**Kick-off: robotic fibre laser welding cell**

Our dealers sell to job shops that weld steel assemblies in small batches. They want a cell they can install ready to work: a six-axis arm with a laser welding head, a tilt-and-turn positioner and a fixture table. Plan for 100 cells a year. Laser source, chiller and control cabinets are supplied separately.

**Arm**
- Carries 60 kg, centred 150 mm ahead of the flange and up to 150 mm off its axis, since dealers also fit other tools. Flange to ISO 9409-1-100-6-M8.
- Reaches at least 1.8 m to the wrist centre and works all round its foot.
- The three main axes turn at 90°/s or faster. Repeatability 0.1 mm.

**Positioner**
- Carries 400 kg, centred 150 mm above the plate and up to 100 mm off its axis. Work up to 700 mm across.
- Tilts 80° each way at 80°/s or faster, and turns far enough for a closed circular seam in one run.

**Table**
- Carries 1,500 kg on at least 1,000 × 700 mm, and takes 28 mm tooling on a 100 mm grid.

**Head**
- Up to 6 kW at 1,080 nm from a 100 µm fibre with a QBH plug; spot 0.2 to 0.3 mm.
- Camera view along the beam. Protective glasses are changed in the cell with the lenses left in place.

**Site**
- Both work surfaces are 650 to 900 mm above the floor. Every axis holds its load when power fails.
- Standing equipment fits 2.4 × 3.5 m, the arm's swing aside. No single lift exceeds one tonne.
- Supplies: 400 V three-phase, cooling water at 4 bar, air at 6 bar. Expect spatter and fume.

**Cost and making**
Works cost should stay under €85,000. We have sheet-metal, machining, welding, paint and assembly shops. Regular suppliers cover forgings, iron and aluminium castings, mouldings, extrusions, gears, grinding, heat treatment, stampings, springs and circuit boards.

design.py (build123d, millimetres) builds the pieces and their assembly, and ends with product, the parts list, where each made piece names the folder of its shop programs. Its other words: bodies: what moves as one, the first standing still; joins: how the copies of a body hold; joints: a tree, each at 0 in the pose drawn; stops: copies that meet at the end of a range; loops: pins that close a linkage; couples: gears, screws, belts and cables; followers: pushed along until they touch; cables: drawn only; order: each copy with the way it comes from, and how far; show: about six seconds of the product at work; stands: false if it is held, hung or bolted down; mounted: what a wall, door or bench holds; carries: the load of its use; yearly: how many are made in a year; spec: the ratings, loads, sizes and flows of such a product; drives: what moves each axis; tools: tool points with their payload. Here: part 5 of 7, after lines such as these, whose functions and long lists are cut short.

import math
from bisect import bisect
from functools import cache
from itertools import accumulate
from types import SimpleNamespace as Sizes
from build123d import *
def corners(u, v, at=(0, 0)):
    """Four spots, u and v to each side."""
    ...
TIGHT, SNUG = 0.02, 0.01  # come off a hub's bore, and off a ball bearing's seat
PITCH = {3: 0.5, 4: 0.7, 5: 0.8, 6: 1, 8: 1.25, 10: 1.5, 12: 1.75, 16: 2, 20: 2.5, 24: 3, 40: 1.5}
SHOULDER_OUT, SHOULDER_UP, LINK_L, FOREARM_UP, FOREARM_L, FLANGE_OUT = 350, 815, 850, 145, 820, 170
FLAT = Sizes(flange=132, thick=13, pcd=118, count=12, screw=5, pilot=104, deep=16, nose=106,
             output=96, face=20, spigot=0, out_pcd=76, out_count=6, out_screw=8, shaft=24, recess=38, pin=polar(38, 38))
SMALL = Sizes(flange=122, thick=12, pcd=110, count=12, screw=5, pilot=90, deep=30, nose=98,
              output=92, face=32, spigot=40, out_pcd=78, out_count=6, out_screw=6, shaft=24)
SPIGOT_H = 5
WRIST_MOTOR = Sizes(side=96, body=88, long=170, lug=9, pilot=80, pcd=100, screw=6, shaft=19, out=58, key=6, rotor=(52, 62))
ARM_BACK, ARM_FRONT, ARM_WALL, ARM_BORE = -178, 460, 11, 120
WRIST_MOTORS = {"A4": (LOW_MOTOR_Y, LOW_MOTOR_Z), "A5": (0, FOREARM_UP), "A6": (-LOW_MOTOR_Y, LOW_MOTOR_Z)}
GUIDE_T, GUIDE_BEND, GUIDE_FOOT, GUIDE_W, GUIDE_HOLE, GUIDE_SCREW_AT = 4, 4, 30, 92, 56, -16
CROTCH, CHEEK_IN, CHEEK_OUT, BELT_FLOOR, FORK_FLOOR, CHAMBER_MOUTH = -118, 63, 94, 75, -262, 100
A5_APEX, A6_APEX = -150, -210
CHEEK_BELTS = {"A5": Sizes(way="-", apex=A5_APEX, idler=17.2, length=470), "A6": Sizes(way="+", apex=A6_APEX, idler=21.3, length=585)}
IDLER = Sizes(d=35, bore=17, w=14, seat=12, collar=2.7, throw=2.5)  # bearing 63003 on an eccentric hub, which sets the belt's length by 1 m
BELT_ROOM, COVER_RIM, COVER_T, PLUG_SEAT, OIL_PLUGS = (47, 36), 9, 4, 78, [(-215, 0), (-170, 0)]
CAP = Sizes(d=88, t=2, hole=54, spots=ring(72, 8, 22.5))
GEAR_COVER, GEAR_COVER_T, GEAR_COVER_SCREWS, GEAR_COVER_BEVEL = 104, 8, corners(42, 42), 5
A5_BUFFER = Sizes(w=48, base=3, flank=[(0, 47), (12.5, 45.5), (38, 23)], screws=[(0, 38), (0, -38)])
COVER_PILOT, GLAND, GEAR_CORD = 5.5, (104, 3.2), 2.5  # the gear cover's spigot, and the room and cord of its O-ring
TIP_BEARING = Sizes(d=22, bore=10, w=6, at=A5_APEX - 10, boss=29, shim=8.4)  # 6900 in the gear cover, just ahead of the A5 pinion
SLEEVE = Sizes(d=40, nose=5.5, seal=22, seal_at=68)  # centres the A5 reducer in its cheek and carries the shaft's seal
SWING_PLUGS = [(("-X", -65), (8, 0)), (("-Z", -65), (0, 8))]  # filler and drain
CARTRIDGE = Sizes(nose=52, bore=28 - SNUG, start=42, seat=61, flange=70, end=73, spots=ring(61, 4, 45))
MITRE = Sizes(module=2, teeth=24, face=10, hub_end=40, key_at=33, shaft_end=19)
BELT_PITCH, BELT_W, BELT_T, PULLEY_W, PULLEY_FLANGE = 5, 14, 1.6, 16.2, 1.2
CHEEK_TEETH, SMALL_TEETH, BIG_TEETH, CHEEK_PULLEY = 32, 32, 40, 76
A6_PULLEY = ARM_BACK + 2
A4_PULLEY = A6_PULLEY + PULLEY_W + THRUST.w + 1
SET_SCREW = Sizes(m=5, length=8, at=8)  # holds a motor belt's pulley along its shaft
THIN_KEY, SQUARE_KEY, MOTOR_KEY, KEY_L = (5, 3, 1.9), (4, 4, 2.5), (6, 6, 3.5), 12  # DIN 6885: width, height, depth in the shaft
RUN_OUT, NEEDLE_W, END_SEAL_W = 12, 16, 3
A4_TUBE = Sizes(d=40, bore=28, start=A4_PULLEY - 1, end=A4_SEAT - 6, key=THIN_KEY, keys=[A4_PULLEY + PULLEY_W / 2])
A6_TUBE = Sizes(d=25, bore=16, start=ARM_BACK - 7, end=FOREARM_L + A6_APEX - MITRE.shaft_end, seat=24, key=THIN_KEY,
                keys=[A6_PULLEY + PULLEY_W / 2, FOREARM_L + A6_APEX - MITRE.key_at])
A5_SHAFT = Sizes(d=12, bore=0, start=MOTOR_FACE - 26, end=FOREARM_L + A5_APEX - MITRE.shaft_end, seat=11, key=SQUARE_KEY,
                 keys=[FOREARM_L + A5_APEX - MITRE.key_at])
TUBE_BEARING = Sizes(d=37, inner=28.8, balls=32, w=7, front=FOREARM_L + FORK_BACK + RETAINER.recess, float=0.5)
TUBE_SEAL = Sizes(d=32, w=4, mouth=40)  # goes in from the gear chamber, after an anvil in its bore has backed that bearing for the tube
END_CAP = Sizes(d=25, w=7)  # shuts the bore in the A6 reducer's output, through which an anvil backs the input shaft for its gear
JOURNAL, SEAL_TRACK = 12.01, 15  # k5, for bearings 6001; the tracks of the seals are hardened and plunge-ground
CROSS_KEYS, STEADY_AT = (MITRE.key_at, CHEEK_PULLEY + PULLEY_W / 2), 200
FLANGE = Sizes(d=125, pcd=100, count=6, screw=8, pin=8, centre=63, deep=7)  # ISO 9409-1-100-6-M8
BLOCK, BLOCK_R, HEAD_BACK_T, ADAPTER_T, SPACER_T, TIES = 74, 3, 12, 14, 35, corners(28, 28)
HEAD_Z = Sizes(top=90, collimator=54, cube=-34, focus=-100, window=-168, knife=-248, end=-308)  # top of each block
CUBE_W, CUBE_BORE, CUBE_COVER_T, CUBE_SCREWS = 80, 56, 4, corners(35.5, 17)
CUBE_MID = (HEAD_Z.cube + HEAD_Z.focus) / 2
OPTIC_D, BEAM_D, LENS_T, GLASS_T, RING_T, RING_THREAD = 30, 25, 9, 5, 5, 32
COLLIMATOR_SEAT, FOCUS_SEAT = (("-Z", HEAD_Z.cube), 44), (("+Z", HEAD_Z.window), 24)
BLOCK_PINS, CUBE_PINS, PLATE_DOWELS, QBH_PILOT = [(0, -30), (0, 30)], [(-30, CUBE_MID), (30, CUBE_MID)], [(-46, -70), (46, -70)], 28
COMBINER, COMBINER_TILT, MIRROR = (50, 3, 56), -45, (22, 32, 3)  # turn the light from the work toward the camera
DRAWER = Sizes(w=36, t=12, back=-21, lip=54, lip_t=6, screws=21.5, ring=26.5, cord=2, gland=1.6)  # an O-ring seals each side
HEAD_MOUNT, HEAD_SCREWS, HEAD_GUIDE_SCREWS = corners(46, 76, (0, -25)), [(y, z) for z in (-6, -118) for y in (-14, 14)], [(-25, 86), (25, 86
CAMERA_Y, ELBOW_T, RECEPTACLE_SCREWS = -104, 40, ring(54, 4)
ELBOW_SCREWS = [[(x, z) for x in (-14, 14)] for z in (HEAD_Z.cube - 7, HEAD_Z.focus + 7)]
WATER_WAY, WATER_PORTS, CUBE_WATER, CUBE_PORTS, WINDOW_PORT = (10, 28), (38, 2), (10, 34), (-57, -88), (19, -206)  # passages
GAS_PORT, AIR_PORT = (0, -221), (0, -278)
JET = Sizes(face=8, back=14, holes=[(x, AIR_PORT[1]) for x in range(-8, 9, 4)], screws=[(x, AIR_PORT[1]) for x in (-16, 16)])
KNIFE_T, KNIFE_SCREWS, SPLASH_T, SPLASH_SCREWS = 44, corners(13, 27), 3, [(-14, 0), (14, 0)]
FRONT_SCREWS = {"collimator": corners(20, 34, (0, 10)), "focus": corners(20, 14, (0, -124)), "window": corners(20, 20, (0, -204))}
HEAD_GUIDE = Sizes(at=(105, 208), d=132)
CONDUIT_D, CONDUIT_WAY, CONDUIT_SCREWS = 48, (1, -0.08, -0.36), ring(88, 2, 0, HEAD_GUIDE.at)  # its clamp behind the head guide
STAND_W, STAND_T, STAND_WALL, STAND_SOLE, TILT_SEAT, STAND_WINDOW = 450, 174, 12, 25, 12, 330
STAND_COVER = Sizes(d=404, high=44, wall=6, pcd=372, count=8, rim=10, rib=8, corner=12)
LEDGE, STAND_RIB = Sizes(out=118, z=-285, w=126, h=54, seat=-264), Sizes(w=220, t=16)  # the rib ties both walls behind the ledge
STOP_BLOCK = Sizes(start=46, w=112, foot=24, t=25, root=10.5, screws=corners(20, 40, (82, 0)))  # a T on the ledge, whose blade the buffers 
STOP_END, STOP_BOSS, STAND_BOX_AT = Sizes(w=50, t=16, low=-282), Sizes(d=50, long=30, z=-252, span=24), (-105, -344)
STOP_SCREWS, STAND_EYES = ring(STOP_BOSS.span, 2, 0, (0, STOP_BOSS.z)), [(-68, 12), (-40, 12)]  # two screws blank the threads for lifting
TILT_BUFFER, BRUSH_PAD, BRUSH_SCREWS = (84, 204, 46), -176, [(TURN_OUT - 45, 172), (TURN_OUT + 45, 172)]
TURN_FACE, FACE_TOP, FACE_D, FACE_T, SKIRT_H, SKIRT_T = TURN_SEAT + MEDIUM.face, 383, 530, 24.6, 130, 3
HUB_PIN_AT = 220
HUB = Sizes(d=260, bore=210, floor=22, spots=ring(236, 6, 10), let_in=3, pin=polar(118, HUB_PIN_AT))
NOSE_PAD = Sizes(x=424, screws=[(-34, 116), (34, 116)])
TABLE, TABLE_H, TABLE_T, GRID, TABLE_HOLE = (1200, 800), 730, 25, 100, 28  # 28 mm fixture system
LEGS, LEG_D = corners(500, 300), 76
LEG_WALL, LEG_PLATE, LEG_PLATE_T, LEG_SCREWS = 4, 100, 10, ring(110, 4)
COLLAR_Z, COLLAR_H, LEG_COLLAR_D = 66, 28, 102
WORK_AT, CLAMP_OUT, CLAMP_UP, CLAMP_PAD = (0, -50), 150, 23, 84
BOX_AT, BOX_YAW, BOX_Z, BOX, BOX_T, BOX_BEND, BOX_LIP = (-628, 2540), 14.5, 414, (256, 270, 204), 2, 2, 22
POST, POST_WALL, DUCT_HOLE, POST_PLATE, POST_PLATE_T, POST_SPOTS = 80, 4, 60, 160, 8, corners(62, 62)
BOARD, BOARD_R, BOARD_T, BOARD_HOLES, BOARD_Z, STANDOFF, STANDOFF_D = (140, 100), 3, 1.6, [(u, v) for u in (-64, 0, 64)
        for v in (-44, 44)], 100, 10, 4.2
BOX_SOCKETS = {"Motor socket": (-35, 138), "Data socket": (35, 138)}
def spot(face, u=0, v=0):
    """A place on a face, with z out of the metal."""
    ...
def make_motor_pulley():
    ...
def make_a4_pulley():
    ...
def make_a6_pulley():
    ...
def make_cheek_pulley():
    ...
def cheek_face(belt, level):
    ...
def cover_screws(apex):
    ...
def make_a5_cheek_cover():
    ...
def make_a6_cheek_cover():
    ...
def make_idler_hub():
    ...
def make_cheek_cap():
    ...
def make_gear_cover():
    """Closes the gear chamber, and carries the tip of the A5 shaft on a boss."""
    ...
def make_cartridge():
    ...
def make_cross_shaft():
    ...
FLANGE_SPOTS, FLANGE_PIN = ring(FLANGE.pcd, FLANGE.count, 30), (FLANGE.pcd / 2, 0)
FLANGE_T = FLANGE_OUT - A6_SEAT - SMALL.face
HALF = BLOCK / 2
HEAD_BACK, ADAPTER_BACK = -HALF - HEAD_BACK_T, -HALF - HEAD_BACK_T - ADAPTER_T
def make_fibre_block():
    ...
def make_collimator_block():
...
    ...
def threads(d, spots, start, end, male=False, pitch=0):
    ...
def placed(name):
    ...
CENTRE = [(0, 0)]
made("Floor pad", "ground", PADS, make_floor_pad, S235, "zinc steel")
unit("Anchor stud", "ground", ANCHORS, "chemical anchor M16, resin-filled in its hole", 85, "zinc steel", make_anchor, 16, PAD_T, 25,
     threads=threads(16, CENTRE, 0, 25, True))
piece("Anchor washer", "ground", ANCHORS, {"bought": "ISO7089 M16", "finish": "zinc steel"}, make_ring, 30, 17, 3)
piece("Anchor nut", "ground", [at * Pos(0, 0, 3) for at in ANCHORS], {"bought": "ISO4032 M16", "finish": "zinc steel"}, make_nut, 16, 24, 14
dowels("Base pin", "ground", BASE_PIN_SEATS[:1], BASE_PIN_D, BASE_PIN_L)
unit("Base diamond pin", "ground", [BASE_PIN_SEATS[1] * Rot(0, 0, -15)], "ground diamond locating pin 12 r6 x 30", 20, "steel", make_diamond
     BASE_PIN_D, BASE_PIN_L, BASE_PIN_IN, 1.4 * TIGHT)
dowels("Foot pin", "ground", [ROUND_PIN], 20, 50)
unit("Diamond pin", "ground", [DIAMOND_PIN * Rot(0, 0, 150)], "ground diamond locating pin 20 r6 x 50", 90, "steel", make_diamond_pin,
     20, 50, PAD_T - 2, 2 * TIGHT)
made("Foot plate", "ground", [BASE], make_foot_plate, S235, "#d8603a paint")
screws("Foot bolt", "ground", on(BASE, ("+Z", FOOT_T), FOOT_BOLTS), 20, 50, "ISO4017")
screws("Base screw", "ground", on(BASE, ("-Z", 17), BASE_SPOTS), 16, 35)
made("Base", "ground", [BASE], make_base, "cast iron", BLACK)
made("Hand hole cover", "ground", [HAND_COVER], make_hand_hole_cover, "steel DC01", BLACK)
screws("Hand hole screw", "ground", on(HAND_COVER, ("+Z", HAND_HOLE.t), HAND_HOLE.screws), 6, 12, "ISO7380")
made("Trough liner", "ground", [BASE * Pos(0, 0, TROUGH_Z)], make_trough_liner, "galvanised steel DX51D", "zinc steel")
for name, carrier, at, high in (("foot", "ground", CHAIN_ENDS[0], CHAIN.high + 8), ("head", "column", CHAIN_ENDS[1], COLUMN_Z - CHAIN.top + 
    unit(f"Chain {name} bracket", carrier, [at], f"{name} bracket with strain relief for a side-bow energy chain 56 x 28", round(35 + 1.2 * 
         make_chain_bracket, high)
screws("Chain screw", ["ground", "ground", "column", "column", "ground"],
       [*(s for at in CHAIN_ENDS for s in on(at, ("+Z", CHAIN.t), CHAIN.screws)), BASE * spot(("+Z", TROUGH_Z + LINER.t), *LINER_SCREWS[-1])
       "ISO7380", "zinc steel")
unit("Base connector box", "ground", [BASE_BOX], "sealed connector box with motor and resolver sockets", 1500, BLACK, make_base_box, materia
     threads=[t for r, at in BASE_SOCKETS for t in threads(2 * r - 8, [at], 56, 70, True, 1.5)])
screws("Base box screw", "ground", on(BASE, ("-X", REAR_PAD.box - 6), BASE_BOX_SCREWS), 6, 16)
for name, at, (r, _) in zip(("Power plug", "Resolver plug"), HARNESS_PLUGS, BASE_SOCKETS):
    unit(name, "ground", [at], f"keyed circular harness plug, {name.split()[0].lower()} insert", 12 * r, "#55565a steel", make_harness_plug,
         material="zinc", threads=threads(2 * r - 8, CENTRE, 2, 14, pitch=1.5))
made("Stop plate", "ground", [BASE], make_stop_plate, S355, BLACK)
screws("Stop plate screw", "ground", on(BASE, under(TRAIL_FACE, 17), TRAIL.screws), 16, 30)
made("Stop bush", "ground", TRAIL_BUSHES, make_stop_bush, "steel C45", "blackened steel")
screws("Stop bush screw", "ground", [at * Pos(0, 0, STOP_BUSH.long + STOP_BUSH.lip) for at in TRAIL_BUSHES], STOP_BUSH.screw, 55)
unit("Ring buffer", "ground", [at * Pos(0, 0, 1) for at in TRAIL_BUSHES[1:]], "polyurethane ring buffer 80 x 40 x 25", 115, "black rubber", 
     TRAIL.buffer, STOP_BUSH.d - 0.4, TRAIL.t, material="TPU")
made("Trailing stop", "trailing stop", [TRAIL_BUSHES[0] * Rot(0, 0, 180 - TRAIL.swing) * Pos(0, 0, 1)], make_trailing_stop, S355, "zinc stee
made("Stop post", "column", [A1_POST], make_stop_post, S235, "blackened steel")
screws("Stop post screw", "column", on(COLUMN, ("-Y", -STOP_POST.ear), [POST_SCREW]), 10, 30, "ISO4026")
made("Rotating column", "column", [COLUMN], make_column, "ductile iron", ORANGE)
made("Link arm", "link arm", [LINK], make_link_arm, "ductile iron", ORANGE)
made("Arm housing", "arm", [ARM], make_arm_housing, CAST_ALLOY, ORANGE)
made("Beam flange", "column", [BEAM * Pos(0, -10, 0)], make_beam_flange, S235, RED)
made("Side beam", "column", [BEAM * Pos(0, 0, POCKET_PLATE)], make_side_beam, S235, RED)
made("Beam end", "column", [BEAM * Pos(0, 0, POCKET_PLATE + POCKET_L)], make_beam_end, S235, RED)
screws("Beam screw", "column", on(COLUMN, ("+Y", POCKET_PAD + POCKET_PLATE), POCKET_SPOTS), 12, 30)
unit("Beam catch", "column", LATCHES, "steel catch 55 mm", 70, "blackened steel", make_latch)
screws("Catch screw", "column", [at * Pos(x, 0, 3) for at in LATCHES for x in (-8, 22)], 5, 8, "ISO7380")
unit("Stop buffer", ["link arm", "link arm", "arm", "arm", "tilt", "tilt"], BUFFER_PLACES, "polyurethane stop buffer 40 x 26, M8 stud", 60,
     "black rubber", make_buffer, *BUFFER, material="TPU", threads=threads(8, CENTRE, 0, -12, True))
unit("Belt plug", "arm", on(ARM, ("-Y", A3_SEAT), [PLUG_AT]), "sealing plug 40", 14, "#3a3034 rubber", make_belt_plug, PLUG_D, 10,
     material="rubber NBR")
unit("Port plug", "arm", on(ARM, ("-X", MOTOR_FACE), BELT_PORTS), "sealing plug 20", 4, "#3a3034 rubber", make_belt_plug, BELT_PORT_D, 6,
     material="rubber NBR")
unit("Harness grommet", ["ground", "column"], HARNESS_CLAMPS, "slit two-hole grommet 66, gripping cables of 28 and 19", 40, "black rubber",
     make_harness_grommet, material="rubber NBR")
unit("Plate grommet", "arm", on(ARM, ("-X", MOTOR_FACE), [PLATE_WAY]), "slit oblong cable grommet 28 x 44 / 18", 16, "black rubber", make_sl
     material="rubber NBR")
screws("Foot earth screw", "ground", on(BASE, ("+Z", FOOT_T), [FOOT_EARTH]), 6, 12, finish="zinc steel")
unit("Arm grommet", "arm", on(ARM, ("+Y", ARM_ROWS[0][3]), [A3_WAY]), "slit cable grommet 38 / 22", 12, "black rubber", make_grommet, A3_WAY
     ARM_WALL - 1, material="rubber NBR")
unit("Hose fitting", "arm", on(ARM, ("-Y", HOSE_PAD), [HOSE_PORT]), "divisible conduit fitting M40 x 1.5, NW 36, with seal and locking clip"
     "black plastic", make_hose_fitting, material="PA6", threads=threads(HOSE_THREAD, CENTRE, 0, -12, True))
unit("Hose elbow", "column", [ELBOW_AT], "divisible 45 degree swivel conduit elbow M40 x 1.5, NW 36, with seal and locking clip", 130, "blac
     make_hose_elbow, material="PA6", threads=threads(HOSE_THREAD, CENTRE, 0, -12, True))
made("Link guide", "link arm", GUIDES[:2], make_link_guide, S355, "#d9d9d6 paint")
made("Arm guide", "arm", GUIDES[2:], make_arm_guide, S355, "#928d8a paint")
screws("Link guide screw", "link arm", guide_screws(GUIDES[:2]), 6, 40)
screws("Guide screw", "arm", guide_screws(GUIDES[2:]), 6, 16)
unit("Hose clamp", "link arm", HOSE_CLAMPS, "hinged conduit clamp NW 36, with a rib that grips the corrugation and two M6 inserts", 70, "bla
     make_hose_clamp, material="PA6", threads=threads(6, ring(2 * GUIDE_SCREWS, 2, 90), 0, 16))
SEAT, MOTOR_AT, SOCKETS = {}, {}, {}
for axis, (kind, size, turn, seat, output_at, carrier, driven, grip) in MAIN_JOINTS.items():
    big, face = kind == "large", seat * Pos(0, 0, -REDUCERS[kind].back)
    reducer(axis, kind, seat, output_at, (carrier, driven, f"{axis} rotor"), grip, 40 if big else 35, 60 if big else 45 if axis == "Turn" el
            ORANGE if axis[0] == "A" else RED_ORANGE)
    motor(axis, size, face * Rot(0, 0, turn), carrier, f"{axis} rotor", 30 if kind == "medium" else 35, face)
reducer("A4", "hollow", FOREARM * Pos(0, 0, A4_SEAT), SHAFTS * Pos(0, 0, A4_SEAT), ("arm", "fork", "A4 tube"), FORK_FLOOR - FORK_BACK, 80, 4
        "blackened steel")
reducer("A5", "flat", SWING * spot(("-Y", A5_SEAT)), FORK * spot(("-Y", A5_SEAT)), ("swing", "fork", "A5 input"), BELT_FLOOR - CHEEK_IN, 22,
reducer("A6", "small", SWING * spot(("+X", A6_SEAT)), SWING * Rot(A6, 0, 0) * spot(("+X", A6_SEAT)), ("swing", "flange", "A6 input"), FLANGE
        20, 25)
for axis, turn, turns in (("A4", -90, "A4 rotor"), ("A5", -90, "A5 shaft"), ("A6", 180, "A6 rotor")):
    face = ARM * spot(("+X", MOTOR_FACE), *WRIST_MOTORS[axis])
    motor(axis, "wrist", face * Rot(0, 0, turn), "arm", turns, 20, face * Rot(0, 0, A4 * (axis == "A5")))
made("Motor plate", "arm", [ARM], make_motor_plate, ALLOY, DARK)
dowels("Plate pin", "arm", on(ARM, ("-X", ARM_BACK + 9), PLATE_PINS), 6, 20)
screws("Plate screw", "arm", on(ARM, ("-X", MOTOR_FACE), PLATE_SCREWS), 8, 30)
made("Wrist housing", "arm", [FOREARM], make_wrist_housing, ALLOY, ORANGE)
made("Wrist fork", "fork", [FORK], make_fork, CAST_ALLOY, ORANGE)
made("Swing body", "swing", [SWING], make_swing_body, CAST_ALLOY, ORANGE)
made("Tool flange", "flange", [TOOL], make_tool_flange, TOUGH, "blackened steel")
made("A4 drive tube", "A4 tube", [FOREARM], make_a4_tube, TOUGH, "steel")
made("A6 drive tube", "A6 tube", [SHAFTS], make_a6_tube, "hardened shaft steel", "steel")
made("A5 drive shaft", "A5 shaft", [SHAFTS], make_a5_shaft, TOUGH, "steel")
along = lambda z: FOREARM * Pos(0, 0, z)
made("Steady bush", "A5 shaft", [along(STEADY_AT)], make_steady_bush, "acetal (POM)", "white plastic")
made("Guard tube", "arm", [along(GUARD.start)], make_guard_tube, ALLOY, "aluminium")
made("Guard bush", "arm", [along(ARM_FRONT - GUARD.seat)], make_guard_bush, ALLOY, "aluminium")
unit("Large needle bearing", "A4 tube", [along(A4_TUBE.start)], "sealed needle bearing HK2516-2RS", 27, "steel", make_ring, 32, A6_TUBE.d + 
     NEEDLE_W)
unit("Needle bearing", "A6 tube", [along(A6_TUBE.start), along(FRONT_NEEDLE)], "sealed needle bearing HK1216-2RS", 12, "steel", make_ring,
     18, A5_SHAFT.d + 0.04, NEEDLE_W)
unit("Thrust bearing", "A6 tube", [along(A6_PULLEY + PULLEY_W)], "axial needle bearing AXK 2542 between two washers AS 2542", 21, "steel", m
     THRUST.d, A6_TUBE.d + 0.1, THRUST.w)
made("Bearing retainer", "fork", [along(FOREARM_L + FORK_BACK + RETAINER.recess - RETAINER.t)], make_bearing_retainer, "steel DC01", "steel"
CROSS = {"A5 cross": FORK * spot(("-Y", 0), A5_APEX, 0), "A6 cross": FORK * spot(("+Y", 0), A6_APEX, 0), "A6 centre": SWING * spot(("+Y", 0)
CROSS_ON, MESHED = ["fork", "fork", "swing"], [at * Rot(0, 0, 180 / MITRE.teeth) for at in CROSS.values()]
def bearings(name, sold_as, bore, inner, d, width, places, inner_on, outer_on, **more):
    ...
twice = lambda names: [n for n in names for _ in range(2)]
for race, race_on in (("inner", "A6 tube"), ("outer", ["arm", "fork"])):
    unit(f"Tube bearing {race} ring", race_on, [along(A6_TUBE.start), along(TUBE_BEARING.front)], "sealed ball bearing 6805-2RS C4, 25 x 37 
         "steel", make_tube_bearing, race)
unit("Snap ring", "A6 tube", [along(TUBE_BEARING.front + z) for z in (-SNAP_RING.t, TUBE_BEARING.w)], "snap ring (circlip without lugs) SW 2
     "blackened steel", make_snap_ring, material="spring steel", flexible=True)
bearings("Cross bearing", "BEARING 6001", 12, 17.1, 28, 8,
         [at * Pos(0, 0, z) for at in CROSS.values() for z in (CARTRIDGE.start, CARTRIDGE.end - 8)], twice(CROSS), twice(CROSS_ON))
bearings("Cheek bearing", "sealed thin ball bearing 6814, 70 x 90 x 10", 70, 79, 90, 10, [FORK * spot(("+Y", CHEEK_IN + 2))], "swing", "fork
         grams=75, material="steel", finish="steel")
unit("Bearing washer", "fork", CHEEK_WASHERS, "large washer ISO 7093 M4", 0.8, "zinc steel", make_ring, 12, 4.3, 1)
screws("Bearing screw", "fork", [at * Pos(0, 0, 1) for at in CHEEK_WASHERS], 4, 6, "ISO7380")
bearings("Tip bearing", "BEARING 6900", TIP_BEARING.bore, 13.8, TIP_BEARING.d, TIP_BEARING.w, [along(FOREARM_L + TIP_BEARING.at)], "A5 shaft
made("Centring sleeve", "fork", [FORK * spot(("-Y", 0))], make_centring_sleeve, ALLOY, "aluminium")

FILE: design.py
unit("Cheek pin", "fork", on(FORK, ("-Y", 9 - CHEEK_IN), [FLAT.pin]), "hardened pull dowel ISO 8735 8 m6 x 20, with M5 thread and vent flat", 7,
     "steel", make_pull_dowel, 8 + SNUG, 20, 5)
made("Bearing cartridge", CROSS_ON, list(CROSS.values()), make_cartridge, "steel C45", "blackened steel")
screws("Cartridge screw", [b for b in CROSS_ON for _ in CARTRIDGE.spots],
       [s for at in CROSS.values() for s in on(at, ("+Z", CARTRIDGE.end), CARTRIDGE.spots)], 4, 18, "ISO7380")
CROSS_SHAFTS = [*MESHED, SWING * spot(("-Y", 0))]
made("Cross shaft", [*CROSS, "A5 input"], CROSS_SHAFTS, make_cross_shaft, TOUGH, "steel")
MITRE_SOLD = f"case-hardened mitre gear, module {MITRE.module}, {MITRE.teeth} teeth, keyed bore "
unit("Mitre gear", [*CROSS, "A6 input"], [*MESHED, SWING * spot(("+X", 0))], MITRE_SOLD + "12", 130, "steel", make_mitre_gear, A5_SHAFT.d, SQUARE_KEY)
unit("Tube mitre gear", "A6 tube", [FORK * spot(("-X", A6_APEX))], f"{MITRE_SOLD}{A6_TUBE.seat}", 120, "steel", make_mitre_gear, A6_TUBE.seat,
     THIN_KEY)
unit("Shaft mitre gear", "A5 shaft", [FORK * spot(("-X", A5_APEX))], f"{MITRE_SOLD}{A5_SHAFT.seat}", 130, "steel", make_mitre_gear, A5_SHAFT.seat,
     SQUARE_KEY)
# The shims take the gears' thrust; their thickness is chosen to set the backlash
unit("Gear shim", list(CROSS), [at * Pos(0, 0, MITRE.hub_end) for at in CROSS.values()], "shim ring 12 x 17 x 2", 1.8, "steel", make_ring, 17, 12.1,
     CARTRIDGE.start - MITRE.hub_end)
unit("Shaft shim", "A5 shaft", [along(A5_SHAFT.start - 1)], "shim ring DIN 988 4 x 8 x 1", 0.3, "steel", make_ring, 8, 4, 1)
unit("Tip shim", "A5 shaft", [along(FOREARM_L + TIP_BEARING.at - TIP_BEARING.shim)], "spacer ring 10 x 13.5 x 8.4", 4, "steel", make_ring, 13.5,
     TIP_BEARING.bore + 0.1, TIP_BEARING.shim)
# This one only keeps the A6 tube's rear bearing in its seat
unit("Tube shim", "A6 tube", [along(ARM_BACK)], "shim ring 25 x 28.5 x 1.5", 1.7, "steel", make_ring, 28.5, 25.1,
     A6_PULLEY - ARM_BACK - TUBE_BEARING.float)
# Both gear chambers hold oil: lip seals on the shafts, an O-ring under the cover, flange sealant under sleeve, cartridges and reducers
o_rings("Cover O-ring", "fork", [FORK * spot(("+X", CROTCH - GLAND[1] / 2))], CHAMBER_MOUTH, GEAR_CORD)
unit("Sleeve seal", "fork", [FORK * spot(("-Y", -SLEEVE.seal_at - 5)) * FLIP], "shaft lip seal 12 x 22 x 5", 3, "black rubber", make_lip_seal,
     SLEEVE.seal, A5_SHAFT.d, 5, material="rubber NBR")
unit("Tube seal", "fork", [along(FOREARM_L + FORK_FLOOR - 6)], "shaft lip seal 25 x 32 x 4", 2, "black rubber", make_lip_seal, TUBE_SEAL.d, A6_TUBE.d,
     TUBE_SEAL.w, material="rubber NBR")
unit("Sealing cap", "flange", [SEAT["A6"] * Pos(0, 0, SMALL.face + SPIGOT_H - 1 - END_CAP.w)], "rubber-coated sealing cap 25 x 7", 4, "black rubber",
     make_sealing_cap, END_CAP.d, END_CAP.w, material="rubber NBR")
unit("Cross seal", CROSS_ON, [at * Pos(0, 0, CARTRIDGE.start + 16) * FLIP for at in CROSS.values()], "shaft lip seal 15 x 24 x 5", 3, "black rubber",
     make_lip_seal, 24, SEAL_TRACK, 5, material="rubber NBR")
unit("Shaft seal", "A6 tube", [along(A6_TUBE.end - END_SEAL_W - 0.3)], "shaft lip seal 12 x 18 x 3", 1, "black rubber", make_lip_seal, 18, A5_SHAFT.d,
     END_SEAL_W, material="rubber NBR")
key_at = lambda frame, d, key, z: frame * Pos(d / 2 - key[2], 0, z)
unit("Thin key", ["A4 tube", "A6 tube", "A6 tube"],
     [key_at(FOREARM, A4_TUBE.d, THIN_KEY, *A4_TUBE.keys), *(key_at(SHAFTS, d, THIN_KEY, z) for d, z in zip((A6_TUBE.d, A6_TUBE.seat), A6_TUBE.keys))],
     "parallel key DIN 6885 5 x 3 x 12", 1.3, "steel", make_key, THIN_KEY)
unit("Square key", [*twice([*CROSS, "A5 input"]), "A5 shaft"],
     [*(key_at(at, A5_SHAFT.d, SQUARE_KEY, z) for at in CROSS_SHAFTS for z in CROSS_KEYS), key_at(SHAFTS, A5_SHAFT.seat, SQUARE_KEY, *A5_SHAFT.keys)],
     "parallel key DIN 6885 4 x 4 x 12", 1.4, "steel", make_key, SQUARE_KEY)
turned_round = lambda at, z: at * Pos(0, 0, z + PULLEY_W + PULLEY_FLANGE) * FLIP  # its flange guides the belt's other edge
made("A4 pulley", "A4 tube", [along(A4_PULLEY)], make_a4_pulley, "steel C45", "blackened steel")
made("A6 pulley", "A6 tube", [SHAFTS * Pos(0, 0, A6_PULLEY)], make_a6_pulley, "steel C45", "blackened steel")
made("Motor pulley", ["A4 rotor", "A6 rotor"],
     [turned_round(ARM * spot(("+X", 0), *WRIST_MOTORS[a]), z) for a, z in (("A4", A4_PULLEY), ("A6", A6_PULLEY))], make_motor_pulley, "steel C45",
     "blackened steel")
screws("Pulley screw", ["A4 tube", "A6 tube", "A4 rotor", "A6 rotor"],
       [at * spot(("-X", -d / 2 - SET_SCREW.length), 0, SET_SCREW.at) for name,
        d in (("A4 pulley", A4_TUBE.d), ("A6 pulley", A6_TUBE.d), ("Motor pulley", WRIST_MOTOR.shaft)) for at in AT[name]],
       SET_SCREW.m, SET_SCREW.length, "ISO4026")
made("Cheek pulley", [*CROSS, "A5 input"],
     [*(at * Pos(0, 0, CHEEK_PULLEY) for at in CROSS_SHAFTS[:2]), *(turned_round(at, CHEEK_PULLEY) for at in CROSS_SHAFTS[2:])],
     make_cheek_pulley, "steel C45", "blackened steel")
BELT_IN, BELT_SOLD = (PULLEY_W + PULLEY_FLANGE - BELT_W) / 2, "high-torque toothed belt HTD {}-5M-14, polyurethane with aramid cords"
for axis, z in (("A4", A4_PULLEY), ("A6", A6_PULLEY)):
    unit(f"{axis} motor belt", "arm", [ARM * spot(("+X", z + BELT_IN))], BELT_SOLD.format(420), 20, "black rubber", make_belt,
         WRIST_MOTORS["A5"], BIG_TEETH, WRIST_MOTORS[axis], SMALL_TEETH, material="TPU")
CHEEKS = [FORK * spot(cheek_face(b, CHEEK_OUT)) for b in CHEEK_BELTS.values()]
IDLERS = [FORK * spot(cheek_face(b, BELT_FLOOR)) * Pos(b.apex / 2, b.idler, 0) for b in CHEEK_BELTS.values()]
for (axis, b), at, make in zip(CHEEK_BELTS.items(), CHEEKS, (make_a5_cheek_cover, make_a6_cheek_cover)):
    unit(f"{axis} cheek belt", "fork", [FORK * spot(cheek_face(b, CHEEK_PULLEY + BELT_IN))], BELT_SOLD.format(b.length), 25,
         "black rubber", make_cheek_belt, b.apex, b.idler, material="TPU")
    made(f"{axis} cheek cover", "fork", [at], make, ALLOY, ORANGE)
made("Idler hub", "fork", IDLERS, make_idler_hub, "steel C45", "steel")
bearings("Idler bearing", "sealed ball bearing 63003-2RS, 17 x 35 x 14", IDLER.bore, 22.8, IDLER.d, IDLER.w,
         [at * Pos(0, 0, IDLER.collar) for at in IDLERS], "fork", [f"{axis} idler" for axis in CHEEK_BELTS], grams=26, material="steel", finish="steel")
screws("Idler screw", "fork", [at * Pos(IDLER.throw, 0, IDLER.collar + IDLER.seat) for at in IDLERS], 6, 25, "ISO7380")
screws("Cheek screw", "fork", [s for at, b in zip(CHEEKS, CHEEK_BELTS.values()) for s in on(at, ("+Z", COVER_T), cover_screws(b.apex))], 4, 10,
       "ISO7380", "#8c3414 paint")
made("Cheek cap", "fork", [at * Pos(0, 0, COVER_T) for at in CHEEKS], make_cheek_cap, SHEET_ALLOY, ORANGE)
screws("Cap screw", "fork", [s for at in CHEEKS for s in on(at, ("+Z", COVER_T + CAP.t), CAP.spots)], 4, 6, "ISO7380", "#8c3414 paint")
made("Gear cover", "fork", [FORK * spot(("+X", CROTCH))], make_gear_cover, ALLOY, ORANGE)
screws("Gear cover screw", "fork", on(FORK, ("+X", CROTCH + GEAR_COVER_T), GEAR_COVER_SCREWS), 4, 16, "ISO7380", ORANGE)
BUFFER_SEAT = FORK * spot(("+X", CROTCH + GEAR_COVER_T))
unit("Wrist buffer", "fork", [BUFFER_SEAT], "trapezoid polyurethane stop buffer 94 x 48 x 38, bonded to a 3 mm steel base", 230, "#8c3414 rubber",
     make_wrist_buffer, material="TPU")
screws("Wrist buffer screw", "fork", on(BUFFER_SEAT, ("+Z", A5_BUFFER.base), A5_BUFFER.screws), 8, 16, "ISO7380", "zinc steel")
unit("Oil plug", twice(["fork", "swing"]), on(FORK, ("+Z", PLUG_SEAT), OIL_PLUGS) + [SWING * spot(face, *at) for face, at in SWING_PLUGS],
     "magnetic screw plug DIN 908 M12 x 1.5", 12, "#b85418 paint", make_oil_plug,
     threads=threads(12, CENTRE, 0, -12, True, 1.5))

# ---- Welding head
for name, make, finish in (("Head adapter", make_adapter, DARK), ("Head plate", make_head_plate, DARK), ("Fibre block", make_fibre_block, SILVER),
                           ("Collimator block", make_collimator_block, SILVER),
                           ("Splitter cube", make_splitter_cube, SILVER), ("Focus block", make_focus_block, SILVER),
                           ("Window block", make_window_block, "#99968a aluminium"),
                           ("Camera elbow", make_camera_elbow, DARK), ("Air knife", make_air_knife, SILVER),
                           ("Jet plate", make_jet_plate, SILVER)):
    made(name, "flange", [HEAD], make, ALLOY, finish)
made("Head spacer", "flange", [TOOL * Pos(0, 0, FLANGE_T)], make_head_spacer, ALLOY, DARK)
dowels("Flange pin", "flange", on(TOOL, ("+Z", FLANGE_T - 10), [FLANGE_PIN]), FLANGE.pin, 55)
screws("Adapter screw", "flange", on(HEAD, ("+X", HEAD_BACK - 8.5), FLANGE_SPOTS), 8, 55)
screws("Head screw", "flange", on(HEAD, ("+X", -HALF - 7), HEAD_MOUNT) + on(HEAD, ("-X", HEAD_BACK + 7), HEAD_SCREWS), 6, 16)
screws("Upper tie screw", "flange", on(HEAD, ("+Z", HEAD_Z.top - 7), TIES), 6, 130)
screws("Lower tie screw", "flange", on(HEAD, ("-Z", HEAD_Z.knife + 9), TIES), 6, 150)
BLOCK_JOINTS = (HEAD_Z.collimator, HEAD_Z.cube, HEAD_Z.focus, HEAD_Z.window)
# Each joint of the head is located by a round pin and clocked by a diamond pin
BLOCK_PIN_SEATS = [on(HEAD, ("+Z", z - 6), BLOCK_PINS) for z in BLOCK_JOINTS]
HEAD_PIN_SEATS = [on(HEAD, ("-X", 8 - HALF), CUBE_PINS), on(HEAD, ("+X", HEAD_BACK - 8), PLATE_DOWELS)]
dowels("Block pin", "flange", [at for at, _ in BLOCK_PIN_SEATS], 4, 12)
unit("Block diamond pin", "flange", [at * Rot(0, 0, 90) for _, at in BLOCK_PIN_SEATS], "ground diamond locating pin 4 r6 x 12", 0.9, "steel",
     make_diamond_pin, 4, 12, 6, TIGHT)
dowels("Head pin", "flange", [at for at, _ in HEAD_PIN_SEATS], 6, 16)
unit("Head diamond pin", "flange", [at for _, at in HEAD_PIN_SEATS], "ground diamond locating pin 6 r6 x 16", 2.6, "steel", make_diamond_pin,
     6, 16, 8, TIGHT)
screws("Jet screw", "flange", on(HEAD, ("+Y", 22), JET.screws), 3, 12, finish="stainless steel")
screws("Front screw", "flange", on(HEAD, ("+X", HALF), sum(FRONT_SCREWS.values(), [])), 4, 6, "ISO7380", "stainless steel")
CUBE_FRONT = HEAD * spot(("+X", HALF), 0, CUBE_MID)
made("Cube cover", "flange", [CUBE_FRONT], make_cube_cover, ALLOY, "#cfcdc8 aluminium")
unit("Beam combiner", "flange", [CUBE_FRONT * Rot(0, 0, COMBINER_TILT) * Pos(0, 0, -3 - COMBINER[2])],
     "dichroic beam combiner 56 x 50 x 3, fused silica", 18, "clear", make_slab, *COMBINER, material="glass")
DRAWERS = [HEAD * Pos(0, 0, z) for z in (HEAD_Z.collimator, HEAD_Z.knife)]
made("Glass drawer", "flange", DRAWERS, make_drawer, ALLOY, "#8f8c84 aluminium")
unit("Cover glass", "flange", [at * Pos(0, 0, DRAWER.t - GLASS_T - DRAWER.gland) for at in DRAWERS], "cover glass 30 x 5, fused silica", 8, "clear",
     make_cover_glass, material="glass")
o_rings("Glass O-ring", "flange", [at * Pos(0, 0, z) for at in DRAWERS for z in (DRAWER.t - DRAWER.gland / 2, DRAWER.gland / 2)],
        DRAWER.ring, DRAWER.cord, material="rubber FKM")
screws("Drawer screw", "flange", [s for at in DRAWERS for s in on(at, ("+X", HALF + DRAWER.lip_t),
                                                                  [(side * DRAWER.screws, DRAWER.t / 2) for side in (-1, 1)])], 3, 12,
       finish="stainless steel")
screws("Cube screw", "flange", on(CUBE_FRONT, ("+Z", CUBE_COVER_T), CUBE_SCREWS), 3, 10, finish="stainless steel")
LENSES = [HEAD * spot(face) * Pos(0, 0, 1 - deep - LENS_T) for face, deep in (COLLIMATOR_SEAT, FOCUS_SEAT)]
unit("Collimating lens", "flange", LENSES[:1], "collimating lens 30, f = 75, fused silica", 12, "clear", make_lens, material="glass")
unit("Focusing lens", "flange", LENSES[1:], "focusing lens 30, f = 200, fused silica", 12, "clear", make_lens, material="glass")

unit("Lens ring", "flange", [at * Pos(0, 0, LENS_T) for at in LENSES], "lens retaining ring M32 x 1", 3, DARK, make_ring, RING_THREAD, BEAM_D,
     RING_T, material="aluminium", threads=threads(RING_THREAD, CENTRE, RING_T, 0, True, 1))
QBH, FIBRE_SET = [HEAD * Pos(0, 0, HEAD_Z.top)], "water-cooled QBH fibre coupling: receptacle, lock ring and plug, 100 um core"
unit("Fibre receptacle", "flange", QBH, FIBRE_SET, 220, "stainless steel", make_receptacle, material="stainless steel")
unit("Lock ring", "flange", QBH, FIBRE_SET, 60, "#1f5fb4 aluminium", make_lock_ring, material="aluminium")
unit("Fibre plug", "flange", QBH, FIBRE_SET, 260, "#e6e8ec aluminium", make_fibre_plug, material="aluminium")
unit("Fibre boot", "flange", QBH, FIBRE_SET, 20, "#e6c84a plastic", make_fibre_boot, material="PVC")
screws("Receptacle screw", "flange", on(QBH[0], ("+Z", 5), RECEPTACLE_SCREWS), 4, 12, finish="stainless steel")
screws("Long elbow screw", "flange", on(HEAD, ("-Y", CAMERA_Y - 20), ELBOW_SCREWS[0]), 4, 90, finish="stainless steel")
screws("Elbow screw", "flange", on(HEAD, ("-Y", -CUBE_W / 2 - 8), ELBOW_SCREWS[1]), 4, 14, finish="stainless steel")
unit("Fold mirror", "flange", [HEAD * Pos(0, CAMERA_Y, CUBE_MID) * Rot(135, 0, 0)], "mirror 32 x 22 x 3", 5, "#303030 glass", make_slab, *MIRROR,
     material="glass")
CAMERA = HEAD * Pos(0, CAMERA_Y, HEAD_Z.cube - 1)
unit("Camera lens", "flange", [CAMERA], "camera lens f = 50 with filter, C mount", 110, DARK, make_camera_lens, material="aluminium",
     threads=threads(20, CENTRE, 0, -6, True, 1) + threads(25, CENTRE, 62, 66, True, 0.8))
unit("Camera", "flange", [CAMERA], "CCD camera 12 V 3 W, C mount", 150, "#8a9096 aluminium", make_camera, material="aluminium",
     threads=threads(25, CENTRE, 62, 68, pitch=0.8))
screws("Water plug", "flange", on(HEAD, ("+Z", HEAD_Z.collimator), [WATER_WAY]) + on(HEAD, ("+Z", HEAD_Z.cube), [CUBE_WATER]), 6, 6, "ISO4026",
       "stainless steel")
FITTINGS = [*on(HEAD, ("+Y", HALF), [(WATER_WAY[0], z) for z in WATER_PORTS]), *on(HEAD, ("+Y", CUBE_W / 2), [(CUBE_WATER[0], z) for z in CUBE_PORTS]),
            HEAD * spot(("+Y", HALF), *WINDOW_PORT), HEAD * spot(("-Y", -HALF), *WINDOW_PORT), HEAD * spot(("+Y", 22), *AIR_PORT)]
FITTINGS = [at * Rot(0, 0, swivel) for at, swivel in zip(FITTINGS, (0, 180, 0, 180, 0, 180, -90))]
unit("Push-in fitting", "flange", FITTINGS, "push-in swivel elbow M8, 6 mm tube", 12, "nickel", make_push_fitting, material="brass",
     threads=threads(8, CENTRE, 0, -5, True))
screws("Knife screw", "flange", on(HEAD, ("-Z", HEAD_Z.knife - 10), KNIFE_SCREWS), 4, 16, finish="stainless steel")
made("Splash plate", "flange", [HEAD * Pos(0, 0, HEAD_Z.end - SPLASH_T)], make_splash_plate, "brass C260", "#b5a57c brass")
screws("Splash screw", "flange", on(HEAD, ("-Z", HEAD_Z.end - SPLASH_T), SPLASH_SCREWS), 4, 10, "ISO7380", "stainless steel")
GAS_SET = "segmented gas hose set with valve and nozzle"
unit("Gas valve", "flange", [HEAD], GAS_SET, 90, "#d9a441 brass", make_gas_valve, material="brass",
     threads=[{"male": True, "d": 10, "pitch": PITCH[10], "from": [GAS_PORT[0], HALF, GAS_PORT[1]], "to": [GAS_PORT[0], HALF - 10, GAS_PORT[1]]}])
unit("Gas hose", "flange", [HEAD], GAS_SET, 50, "#35359a plastic", make_gas_hose, material="acetal (POM)")
unit("Gas nozzle", "flange", [HEAD], GAS_SET, 6, "#f0a050 plastic", make_gas_nozzle, material="acetal (POM)")
made("Head guide", "flange", [HEAD * spot(("+X", ADAPTER_BACK - GUIDE_T))], make_head_guide, S355, "#a3a29e paint")
screws("Head guide screw", "flange", on(HEAD, ("-X", ADAPTER_BACK - GUIDE_T), HEAD_GUIDE_SCREWS), 6, 12, "ISO7380")
unit("Conduit clamp", "flange", [HEAD * spot(("+X", ADAPTER_BACK - GUIDE_T), *HEAD_GUIDE.at)], "split conduit clamp NW 48", 90, "black plastic",
     make_conduit_clamp, material="PA6")
screws("Conduit clamp screw", "flange", on(HEAD, ("-X", ADAPTER_BACK - GUIDE_T - 16), CONDUIT_SCREWS), 5, 20)
unit("Conduit sleeve", "flange", AT["Conduit clamp"], "angled end sleeve for conduit NW 48", 95, "#46444c plastic", make_conduit_sleeve,
     material="TPU")

# ---- Positioner
made("Positioner stand", "ground", [TILT], make_stand, "cast iron", GREY)
SIDE = TILT * spot(("-X", -STAND_T - 2))
made("Stand cover", "ground", [SIDE], make_stand_cover, CAST_ALLOY, GREY)
screws("Stand cover screw", "ground", on(SIDE, ("+Z", STAND_COVER.rim - 2), STAND_COVER_SCREWS), 8, 20)
unit("Connector box", "ground", [TILT], "connector box with motor and resolver sockets", 1400, BLACK, make_stand_box, material="aluminium")
screws("Connector box screw", "ground", on(TILT, ("-X", -STAND_T - 8), STAND_BOX_SCREWS), 6, 16)
screws("Stand eye screw", "ground", on(TILT, ("+Z", STAND_W / 2 - 3), STAND_EYES), 10, 12, "ISO7380", "zinc steel")
made("Tilt stop", "ground", [TILT], make_tilt_stop, TOUGH, "blackened steel")
screws("Stop block screw", "ground", on(TILT, ("+Z", STOP_FOOT - 13), STOP_BLOCK.screws), 12, 35)
made("Stop end plate", "ground", [TILT], make_stop_end, S235, "blackened steel")
made("Stop boss", "ground", on(TILT, ("+X", LEDGE.out + STOP_END.t), [(0, STOP_BOSS.z)]), make_stop_boss, "steel C45", "blackened steel")
screws("Tilt stop screw", "ground", on(TILT, ("+X", LEDGE.out + STOP_END.t + STOP_BOSS.long), STOP_SCREWS), 10, 65, "ISO4017", "zinc steel")
CARRIER_SOLD, CARRIER_BODIES = "closed three-axis cable carrier 72 x 72", [f"carrier link {k + 1}" for k in range(len(CARRIER_LINKS))]
unit("Carrier foot", "ground", [TILT], f"angled foot bracket of a {CARRIER_SOLD}", 260, "#242226 plastic", make_carrier_foot, material="PA6")
screws("Carrier screw", "ground", on(TILT, ("+X", 8), CARRIER_SCREWS), 8, 20)
unit("Carrier link", CARRIER_BODIES, [TILT * at for at in CARRIER_LINKS], f"snap-together link of a {CARRIER_SOLD}", 85, "#242226 plastic",
     make_carrier_link, material="PA6")
unit("Carrier head", "tilt", [TILT], f"head bracket with strain relief of a {CARRIER_SOLD}", 190, "#242226 plastic", make_carrier_head, material="PA6")
unit("Carrier end bracket", "tilt", [TILT], f"head bracket with strain relief of a {CARRIER_SOLD}", 95, "zinc steel", make_carrier_end)
screws("Carrier head screw", "tilt", on(TILT, ("+X", NOSE_PAD.x + 8), NOSE_PAD.screws), 8, 20)
made("Tilting housing", "tilt", [TILT], make_tilt_housing, "ductile iron", RED_ORANGE)
unit("Earth brush holder", "tilt", [TILT], "earthing brush 400 A with holder", 700, "#3a3028 steel", make_brush_holder)
unit("Earth brush", "tilt", [TILT], "earthing brush 400 A with holder", 1100, "#a8904a brass", make_brush, material="bronze")
screws("Brush screw", "tilt", on(TILT, ("-Y", BRUSH_PAD - 6), BRUSH_SCREWS), 6, 16, finish="zinc steel")
made("Plate hub", "face plate", [TURN], make_plate_hub, ALLOY, "nickel")
unit("Hub pin", "face plate", [TURN * spot(("+Z", HUB_H - 14), *HUB.pin) * Rot(0, 0, HUB_PIN_AT)], "ground diamond locating pin 10 r6 x 24", 11.5,
     "steel", make_diamond_pin, 10, 24, 14, 1.4 * TIGHT)
made("Face plate", "face plate", [FACE], make_face_plate, S355, "#cfcdd0 steel")
screws("Face plate screw", "face plate", on(FACE, ("+Z", FACE_T - 13), HUB.spots), 12, 30)
made("Plate skirt", "face plate", [FACE], make_plate_skirt, S235, BLACK)
screws("Skirt screw", "face plate", [FACE * Rot(0, 0, t) * spot(("+X", SKIRT_R + SKIRT_T), 0, FACE_T / 2) for t in (0, 90, 180, 270)], 5, 12,
       "ISO7380")

# ---- Table
made("Table top", "ground", [TOP], make_table_top, S355, "#b4b0b0 steel")
FEET = [Pos(*at) for at in LEGS]
made("Leg tube", "ground", [at * Pos(0, 0, COLLAR_Z + COLLAR_H) for at in FEET], make_leg_tube, S235, YELLOW)
made("Leg plate", "ground", [at * Pos(0, 0, LEG_TOP) for at in FEET], make_leg_plate, S235, YELLOW)
made("Leg collar", "ground", [at * Pos(0, 0, COLLAR_Z) for at in FEET], make_leg_collar, S235, YELLOW)
screws("Leg screw", "ground", [s for at in FEET for s in on(at, ("-Z", LEG_TOP), LEG_SCREWS)], 10, 22)
unit("Levelling foot", "ground", FEET, "levelling foot 105, M24", 1100, "chrome", make_levelling_foot, threads=threads(24, CENTRE, 40, 130, True))
piece("Foot nut", "ground", [at * Pos(0, 0, COLLAR_Z - 12) for at in FEET], {"bought": "ISO4035 M24", "finish": "blackened steel"}, make_nut, 24, 36,
      12)
STOPS = [TOP * Pos(*at) for at in corners((TABLE[0] - GRID) / 2, (TABLE[1] - GRID) / 2)]
made("Table stop", "ground", [STOPS[0], STOPS[3]], make_table_stop, "steel C45", "blackened steel")
made("Low stop", "ground", [STOPS[1]], make_low_stop, "steel C45", "blackened steel")
made("Knob stop", "ground", [STOPS[2]], make_knob_stop, "steel C45", "blackened steel")
CLAMPS = [WORK * Rot(0, 0, t) for t in (0, 180)]
SPINDLES = [at * spot(("+X", 0), 0, CLAMP_UP) for at in CLAMPS]
made("Clamp post", "ground", [at * Pos(CLAMP_OUT, 0, 0) for at in CLAMPS], make_clamp_post, "steel C45", "blackened steel",
     threads=[{"male": False, "d": 16, "pitch": PITCH[16], "from": [21, 0, CLAMP_UP], "to": [-24, 0, CLAMP_UP]}])
CLAMP_BODIES = ["clamp 1", "clamp 2"]
unit("Clamp spindle", CLAMP_BODIES, SPINDLES, "thrust screw M16 with knurled stem for a grip", 245, "blackened steel", make_clamp_spindle,
     threads=threads(16, CENTRE, SPINDLE.thread, SPINDLE.end, True))
unit("Clamp handle", CLAMP_BODIES, SPINDLES, "push-on grip 29 x 77", 35, "#ecbc2c plastic", make_clamp_handle, material="PP")
unit("Clamp pad", CLAMP_BODIES, SPINDLES, "thrust pad 42", 160, "blackened steel", make_clamp_pad)
made("Vee jaw", "ground", CLAMPS, make_vee_jaw, "steel C45", "#8c8c8e steel")
unit("Workpiece", "ground", [WORK], "stainless tube reducer, the work to be welded", 175, "stainless steel", make_workpiece,
     material="stainless steel", prop=True)

# ---- Junction box
DUCT = JUNCTION * Pos(0, 0, -BOX_Z)
made("Duct plate", "ground", [DUCT, JUNCTION * Pos(0, 0, -POST_PLATE_T)], make_duct_plate, S235, BLACK)
DUCT_ANCHORS = on(DUCT, ("+Z", POST_PLATE_T), POST_SPOTS)
unit("Duct stud", "ground", DUCT_ANCHORS, "chemical anchor M8, resin-filled in its hole", 8, "zinc steel", make_anchor, 8, POST_PLATE_T, 12,
     threads=threads(8, CENTRE, 0, 12, True))
piece("Duct nut", "ground", DUCT_ANCHORS, {"bought": "ISO4032 M8"}, make_nut, 8, 13, 6.8)
made("Cable duct", "ground", [DUCT * Pos(0, 0, POST_PLATE_T)], make_cable_duct, S235, BLACK)

made("Box tray", "ground", [JUNCTION], make_box_tray, "steel DC01", "#26262a paint")
made("Box hood", "ground", [JUNCTION], make_box_hood, "steel DC01", "#26262a paint")
screws("Tray screw", "ground", on(JUNCTION, ("+Z", BOX_T), POST_SPOTS), 8, 20)
piece("Tray nut", "ground", on(JUNCTION, ("-Z", -POST_PLATE_T), POST_SPOTS), {"bought": "ISO4032 M8"}, make_nut, 8, 13, 6.8)
screws("Hood screw", "ground", on(JUNCTION, ("-Y", -BOX_Y), BOX_SCREWS) + on(JUNCTION, ("+Y", BOX_Y), BOX_SCREWS), 4, 6, "ISO7380")
LIP_IN = BOX_Y - 2 * BOX_T
CLINCH_NUTS = [*on(JUNCTION, ("+Y", -LIP_IN), BOX_SCREWS), *on(JUNCTION, ("-Y", LIP_IN), BOX_SCREWS),
               *on(JUNCTION, ("-X", BOX_X - BOX_T), SOCKET_SPOTS)]
unit("Clinch nut", "ground", CLINCH_NUTS, "self-clinching nut M4 for a 5.4 hole", 1, "zinc steel", make_clinch_nut,
     threads=threads(4, CENTRE, -1.9, 2))
EARTH_STUDS = [JUNCTION * spot(("-Z", 0), *TRAY_EARTH), JUNCTION * spot(("+Y", BOX_Y), *HOOD_EARTH)]
# The coat is masked round each stud; a toothed washer bites the bare steel, and the leads' lugs sit between two nuts
screws("Earth stud", "ground", EARTH_STUDS, 6, 16, "ISO7380", "zinc steel")
on_studs = lambda z: [at * Pos(0, 0, -BOX_T - z) * FLIP for at in EARTH_STUDS]
unit("Earth washer", "ground", on_studs(0), "toothed washer DIN 6798 A 6.4", 0.4, "zinc steel", make_ring, 11, 6.4, 0.7)
piece("Earth nut", "ground", on_studs(0.7) + on_studs(6.9), {"bought": "ISO4032 M6", "finish": "zinc steel"}, make_nut, 6, 10, 5.2)
unit("Earth lug", "ground", on_studs(5.9), "ring terminal M6", 0.9, "tin", make_ring, 13, 6.4, 1, material="copper")
HALF_TURNS = [JUNCTION, JUNCTION * Rot(0, 0, 180)]
unit("Floor seal", "ground", HALF_TURNS, "self-adhesive EPDM foam edge seal", 8, "black rubber", make_floor_seal, material="foam")
unit("Top seal", "ground", HALF_TURNS, "self-adhesive EPDM foam edge seal, narrow", 6, "black rubber", make_top_seal, material="foam")
unit("Duct grommet", "ground", on(DUCT, ("-Y", -POST / 2), [(0, POST_PLATE_T + z) for z in DUCT_EXITS]), "cable grommet 45 / 39", 5, "black rubber",
     make_grommet, 45, 39, POST_WALL + 2, material="rubber NBR")
unit("Tray grommet", "ground", [JUNCTION * Pos(0, 0, BOX_T)], "slit three-hole grommet 60, sealing cables of 28, 19 and 8", 30, "black rubber",
     make_tray_grommet, material="rubber NBR")
WALL = JUNCTION * spot(("+X", -BOX_X), 0, BOARD_Z)
piece("Stand-off", "ground", [WALL * Pos(*at) for at in BOARD_HOLES], {"bought": f"STANDOFF M3x{STANDOFF}"}, make_ring, STANDOFF_D, 3, STANDOFF)
made("Resolver board", "ground", [WALL * Pos(0, 0, STANDOFF)], make_resolver_board, "FR4", "green")
screws("Board screw", "ground", on(WALL, ("+Z", STANDOFF + BOARD_T), BOARD_HOLES), 3, 10, finish="zinc steel")
for name, at in BOX_SOCKETS.items():
    unit(name, "ground", on(JUNCTION, ("+X", BOX_X), [at]), f"heavy-duty panel socket, {name.split()[0].lower()} insert", 260, "#202022 paint",
         make_box_socket, material="aluminium")
screws("Socket screw", "ground", [s for name in BOX_SOCKETS for s in on(AT[name][0], ("+Z", 4), SOCKET_SCREWS)], 4, 8)


if __name__ == "__main__":
    assembly = Compound(children=[
        *placed("Floor pad"),  # Floor pad
        *placed("Anchor stud"),  # Anchor stud
        *placed("Anchor washer"),  # Anchor washer
        *placed("Anchor nut"),  # Anchor nut
        *placed("Base pin"),  # Base pin
        *placed("Base diamond pin"),  # Base diamond pin
        *placed("Foot pin"),  # Foot pin
        *placed("Diamond pin"),  # Diamond pin
        *placed("Foot plate"),  # Foot plate
        *placed("Foot bolt"),  # Foot bolt
        *placed("Base screw"),  # Base screw
        *placed("Base"),  # Base
        *placed("Hand hole cover"),  # Hand hole cover
        *placed("Hand hole screw"),  # Hand hole screw
        *placed("Trough liner"),  # Trough liner
        *placed("Chain foot bracket"),  # Chain foot bracket
        *placed("Chain head bracket"),  # Chain head bracket
        *placed("Chain screw"),  # Chain screw
        *placed("Base connector box"),  # Base connector box
        *placed("Base box screw"),  # Base box screw
        *placed("Power plug"),  # Power plug
        *placed("Resolver plug"),  # Resolver plug
        *placed("Stop plate"),  # Stop plate
        *placed("Stop plate screw"),  # Stop plate screw
        *placed("Stop bush"),  # Stop bush
        *placed("Stop bush screw"),  # Stop bush screw
        *placed("Ring buffer"),  # Ring buffer
        *placed("Trailing stop"),  # Trailing stop
        *placed("Stop post"),  # Stop post
        *placed("Stop post screw"),  # Stop post screw
        *placed("Rotating column"),  # Rotating column
        *placed("Link arm"),  # Link arm
        *placed("Arm housing"),  # Arm housing
        *placed("Beam flange"),  # Beam flange
        *placed("Side beam"),  # Side beam
        *placed("Beam end"),  # Beam end
        *placed("Beam screw"),  # Beam screw
        *placed("Beam catch"),  # Beam catch
        *placed("Catch screw"),  # Catch screw
        *placed("Stop buffer"),  # Stop buffer
        *placed("Belt plug"),  # Belt plug
        *placed("Port plug"),  # Port plug
        *placed("Harness grommet"),  # Harness grommet
        *placed("Plate grommet"),  # Plate grommet
        *placed("Foot earth screw"),  # Foot earth screw
        *placed("Arm grommet"),  # Arm grommet
        *placed("Hose fitting"),  # Hose fitting
        *placed("Hose elbow"),  # Hose elbow
        *placed("Link guide"),  # Link guide
        *placed("Arm guide"),  # Arm guide
        *placed("Link guide screw"),  # Link guide screw
        *placed("Guide screw"),  # Guide screw
        *placed("Hose clamp"),  # Hose clamp
        *placed("A1 reducer case"),  # A1 reducer case
        *placed("A1 reducer output"),  # A1 reducer output
        *placed("A1 reducer input"),  # A1 reducer input
        *placed("A1 case screw"),  # A1 case screw
        *placed("A1 output screw"),  # A1 output screw
        *placed("A1 O-ring"),  # A1 O-ring
        *placed("A1 motor"),  # A1 motor
        *placed("A1 motor rotor"),  # A1 motor rotor
        *placed("A1 motor screw"),  # A1 motor screw
        *placed("A1 motor plug"),  # A1 motor plug
        *placed("A2 reducer case"),  # A2 reducer case
        *placed("A2 reducer output"),  # A2 reducer output
        *placed("A2 reducer input"),  # A2 reducer input
        *placed("A2 case screw"),  # A2 case screw
        *placed("A2 output screw"),  # A2 output screw
        *placed("A2 O-ring"),  # A2 O-ring
        *placed("A2 motor"),  # A2 motor
        *placed("A2 motor rotor"),  # A2 motor rotor
        *placed("A2 motor screw"),  # A2 motor screw
        *placed("A2 motor plug"),  # A2 motor plug
        *placed("A3 reducer case"),  # A3 reducer case
        *placed("A3 reducer output"),  # A3 reducer output
        *placed("A3 reducer input"),  # A3 reducer input
        *placed("A3 case screw"),  # A3 case screw
        *placed("A3 output screw"),  # A3 output screw
        *placed("A3 O-ring"),  # A3 O-ring
        *placed("A3 motor"),  # A3 motor
        *placed("A3 motor rotor"),  # A3 motor rotor
        *placed("A3 motor screw"),  # A3 motor screw
        *placed("A3 motor plug"),  # A3 motor plug
        *placed("Tilt reducer case"),  # Tilt reducer case
        *placed("Tilt reducer output"),  # Tilt reducer output
        *placed("Tilt reducer input"),  # Tilt reducer input
        *placed("Tilt case screw"),  # Tilt case screw
        *placed("Tilt output screw"),  # Tilt output screw
        *placed("Tilt O-ring"),  # Tilt O-ring
        *placed("Tilt motor"),  # Tilt motor
        *placed("Tilt motor rotor"),  # Tilt motor rotor
        *placed("Tilt motor screw"),  # Tilt motor screw
        *placed("Tilt motor plug"),  # Tilt motor plug
        *placed("Turn reducer case"),  # Turn reducer case
        *placed("Turn reducer output"),  # Turn reducer output
        *placed("Turn reducer input"),  # Turn reducer input
        *placed("Turn case screw"),  # Turn case screw
        *placed("Turn output screw"),  # Turn output screw
        *placed("Turn O-ring"),  # Turn O-ring
        *placed("Turn motor"),  # Turn motor
        *placed("Turn motor rotor"),  # Turn motor rotor
        *placed("Turn motor screw"),  # Turn motor screw
        *placed("Turn motor plug"),  # Turn motor plug
        *placed("A4 reducer case"),  # A4 reducer case
        *placed("A4 reducer output"),  # A4 reducer output
        *placed("A4 reducer input"),  # A4 reducer input
        *placed("A4 case screw"),  # A4 case screw
        *placed("A4 output screw"),  # A4 output screw
        *placed("A5 reducer case"),  # A5 reducer case
        *placed("A5 reducer output"),  # A5 reducer output
        *placed("A5 reducer input"),  # A5 reducer input
        *placed("A5 case screw"),  # A5 case screw
        *placed("A5 output screw"),  # A5 output screw
        *placed("A6 reducer case"),  # A6 reducer case
        *placed("A6 reducer output"),  # A6 reducer output
        *placed("A6 reducer input"),  # A6 reducer input
        *placed("A6 case screw"),  # A6 case screw
        *placed("A6 output screw"),  # A6 output screw
        *placed("A4 motor"),  # A4 motor
        *placed("A4 motor rotor"),  # A4 motor rotor
        *placed("A4 motor screw"),  # A4 motor screw
        *placed("A4 motor washer"),  # A4 motor washer
        *placed("A4 motor plug"),  # A4 motor plug
        *placed("A5 motor"),  # A5 motor
        *placed("A5 motor rotor"),  # A5 motor rotor
        *placed("A5 motor screw"),  # A5 motor screw
        *placed("A5 motor plug"),  # A5 motor plug
        *placed("A6 motor"),  # A6 motor
        *placed("A6 motor rotor"),  # A6 motor rotor
        *placed("A6 motor screw"),  # A6 motor screw
        *placed("A6 motor washer"),  # A6 motor washer
        *placed("A6 motor plug"),  # A6 motor plug
        *placed("Motor plate"),  # Motor plate
        *placed("Plate pin"),  # Plate pin
        *placed("Plate screw"),  # Plate screw
        *placed("Wrist housing"),  # Wrist housing
        *placed("Wrist fork"),  # Wrist fork
        *placed("Swing body"),  # Swing body
        *placed("Tool flange"),  # Tool flange
        *placed("A4 drive tube"),  # A4 drive tube
        *placed("A6 drive tube"),  # A6 drive tube
        *placed("A5 drive shaft"),  # A5 drive shaft
        *placed("Steady bush"),  # Steady bush
        *placed("Guard tube"),  # Guard tube
        *placed("Guard bush"),  # Guard bush
        *placed("Large needle bearing"),  # Large needle bearing
        *placed("Needle bearing"),  # Needle bearing

        *placed("Thrust bearing"),  # Thrust bearing
        *placed("Bearing retainer"),  # Bearing retainer
        *placed("Tube bearing inner ring"),  # Tube bearing inner ring
        *placed("Tube bearing outer ring"),  # Tube bearing outer ring
        *placed("Snap ring"),  # Snap ring
        *placed("Cross bearing inner ring"),  # Cross bearing inner ring
        *placed("Cross bearing outer ring"),  # Cross bearing outer ring
        *placed("Cheek bearing inner ring"),  # Cheek bearing inner ring
        *placed("Cheek bearing outer ring"),  # Cheek bearing outer ring
        *placed("Bearing washer"),  # Bearing washer
        *placed("Bearing screw"),  # Bearing screw
        *placed("Tip bearing inner ring"),  # Tip bearing inner ring
        *placed("Tip bearing outer ring"),  # Tip bearing outer ring
        *placed("Centring sleeve"),  # Centring sleeve
        *placed("Cheek pin"),  # Cheek pin
        *placed("Bearing cartridge"),  # Bearing cartridge
        *placed("Cartridge screw"),  # Cartridge screw
        *placed("Cross shaft"),  # Cross shaft
        *placed("Mitre gear"),  # Mitre gear
        *placed("Tube mitre gear"),  # Tube mitre gear
        *placed("Shaft mitre gear"),  # Shaft mitre gear
        *placed("Gear shim"),  # Gear shim
        *placed("Tube shim"),  # Tube shim
        *placed("Shaft shim"),  # Shaft shim
        *placed("Tip shim"),  # Tip shim
        *placed("Cover O-ring"),  # Cover O-ring
        *placed("Sleeve seal"),  # Sleeve seal
        *placed("Tube seal"),  # Tube seal
        *placed("Sealing cap"),  # Sealing cap
        *placed("Cross seal"),  # Cross seal
        *placed("Shaft seal"),  # Shaft seal
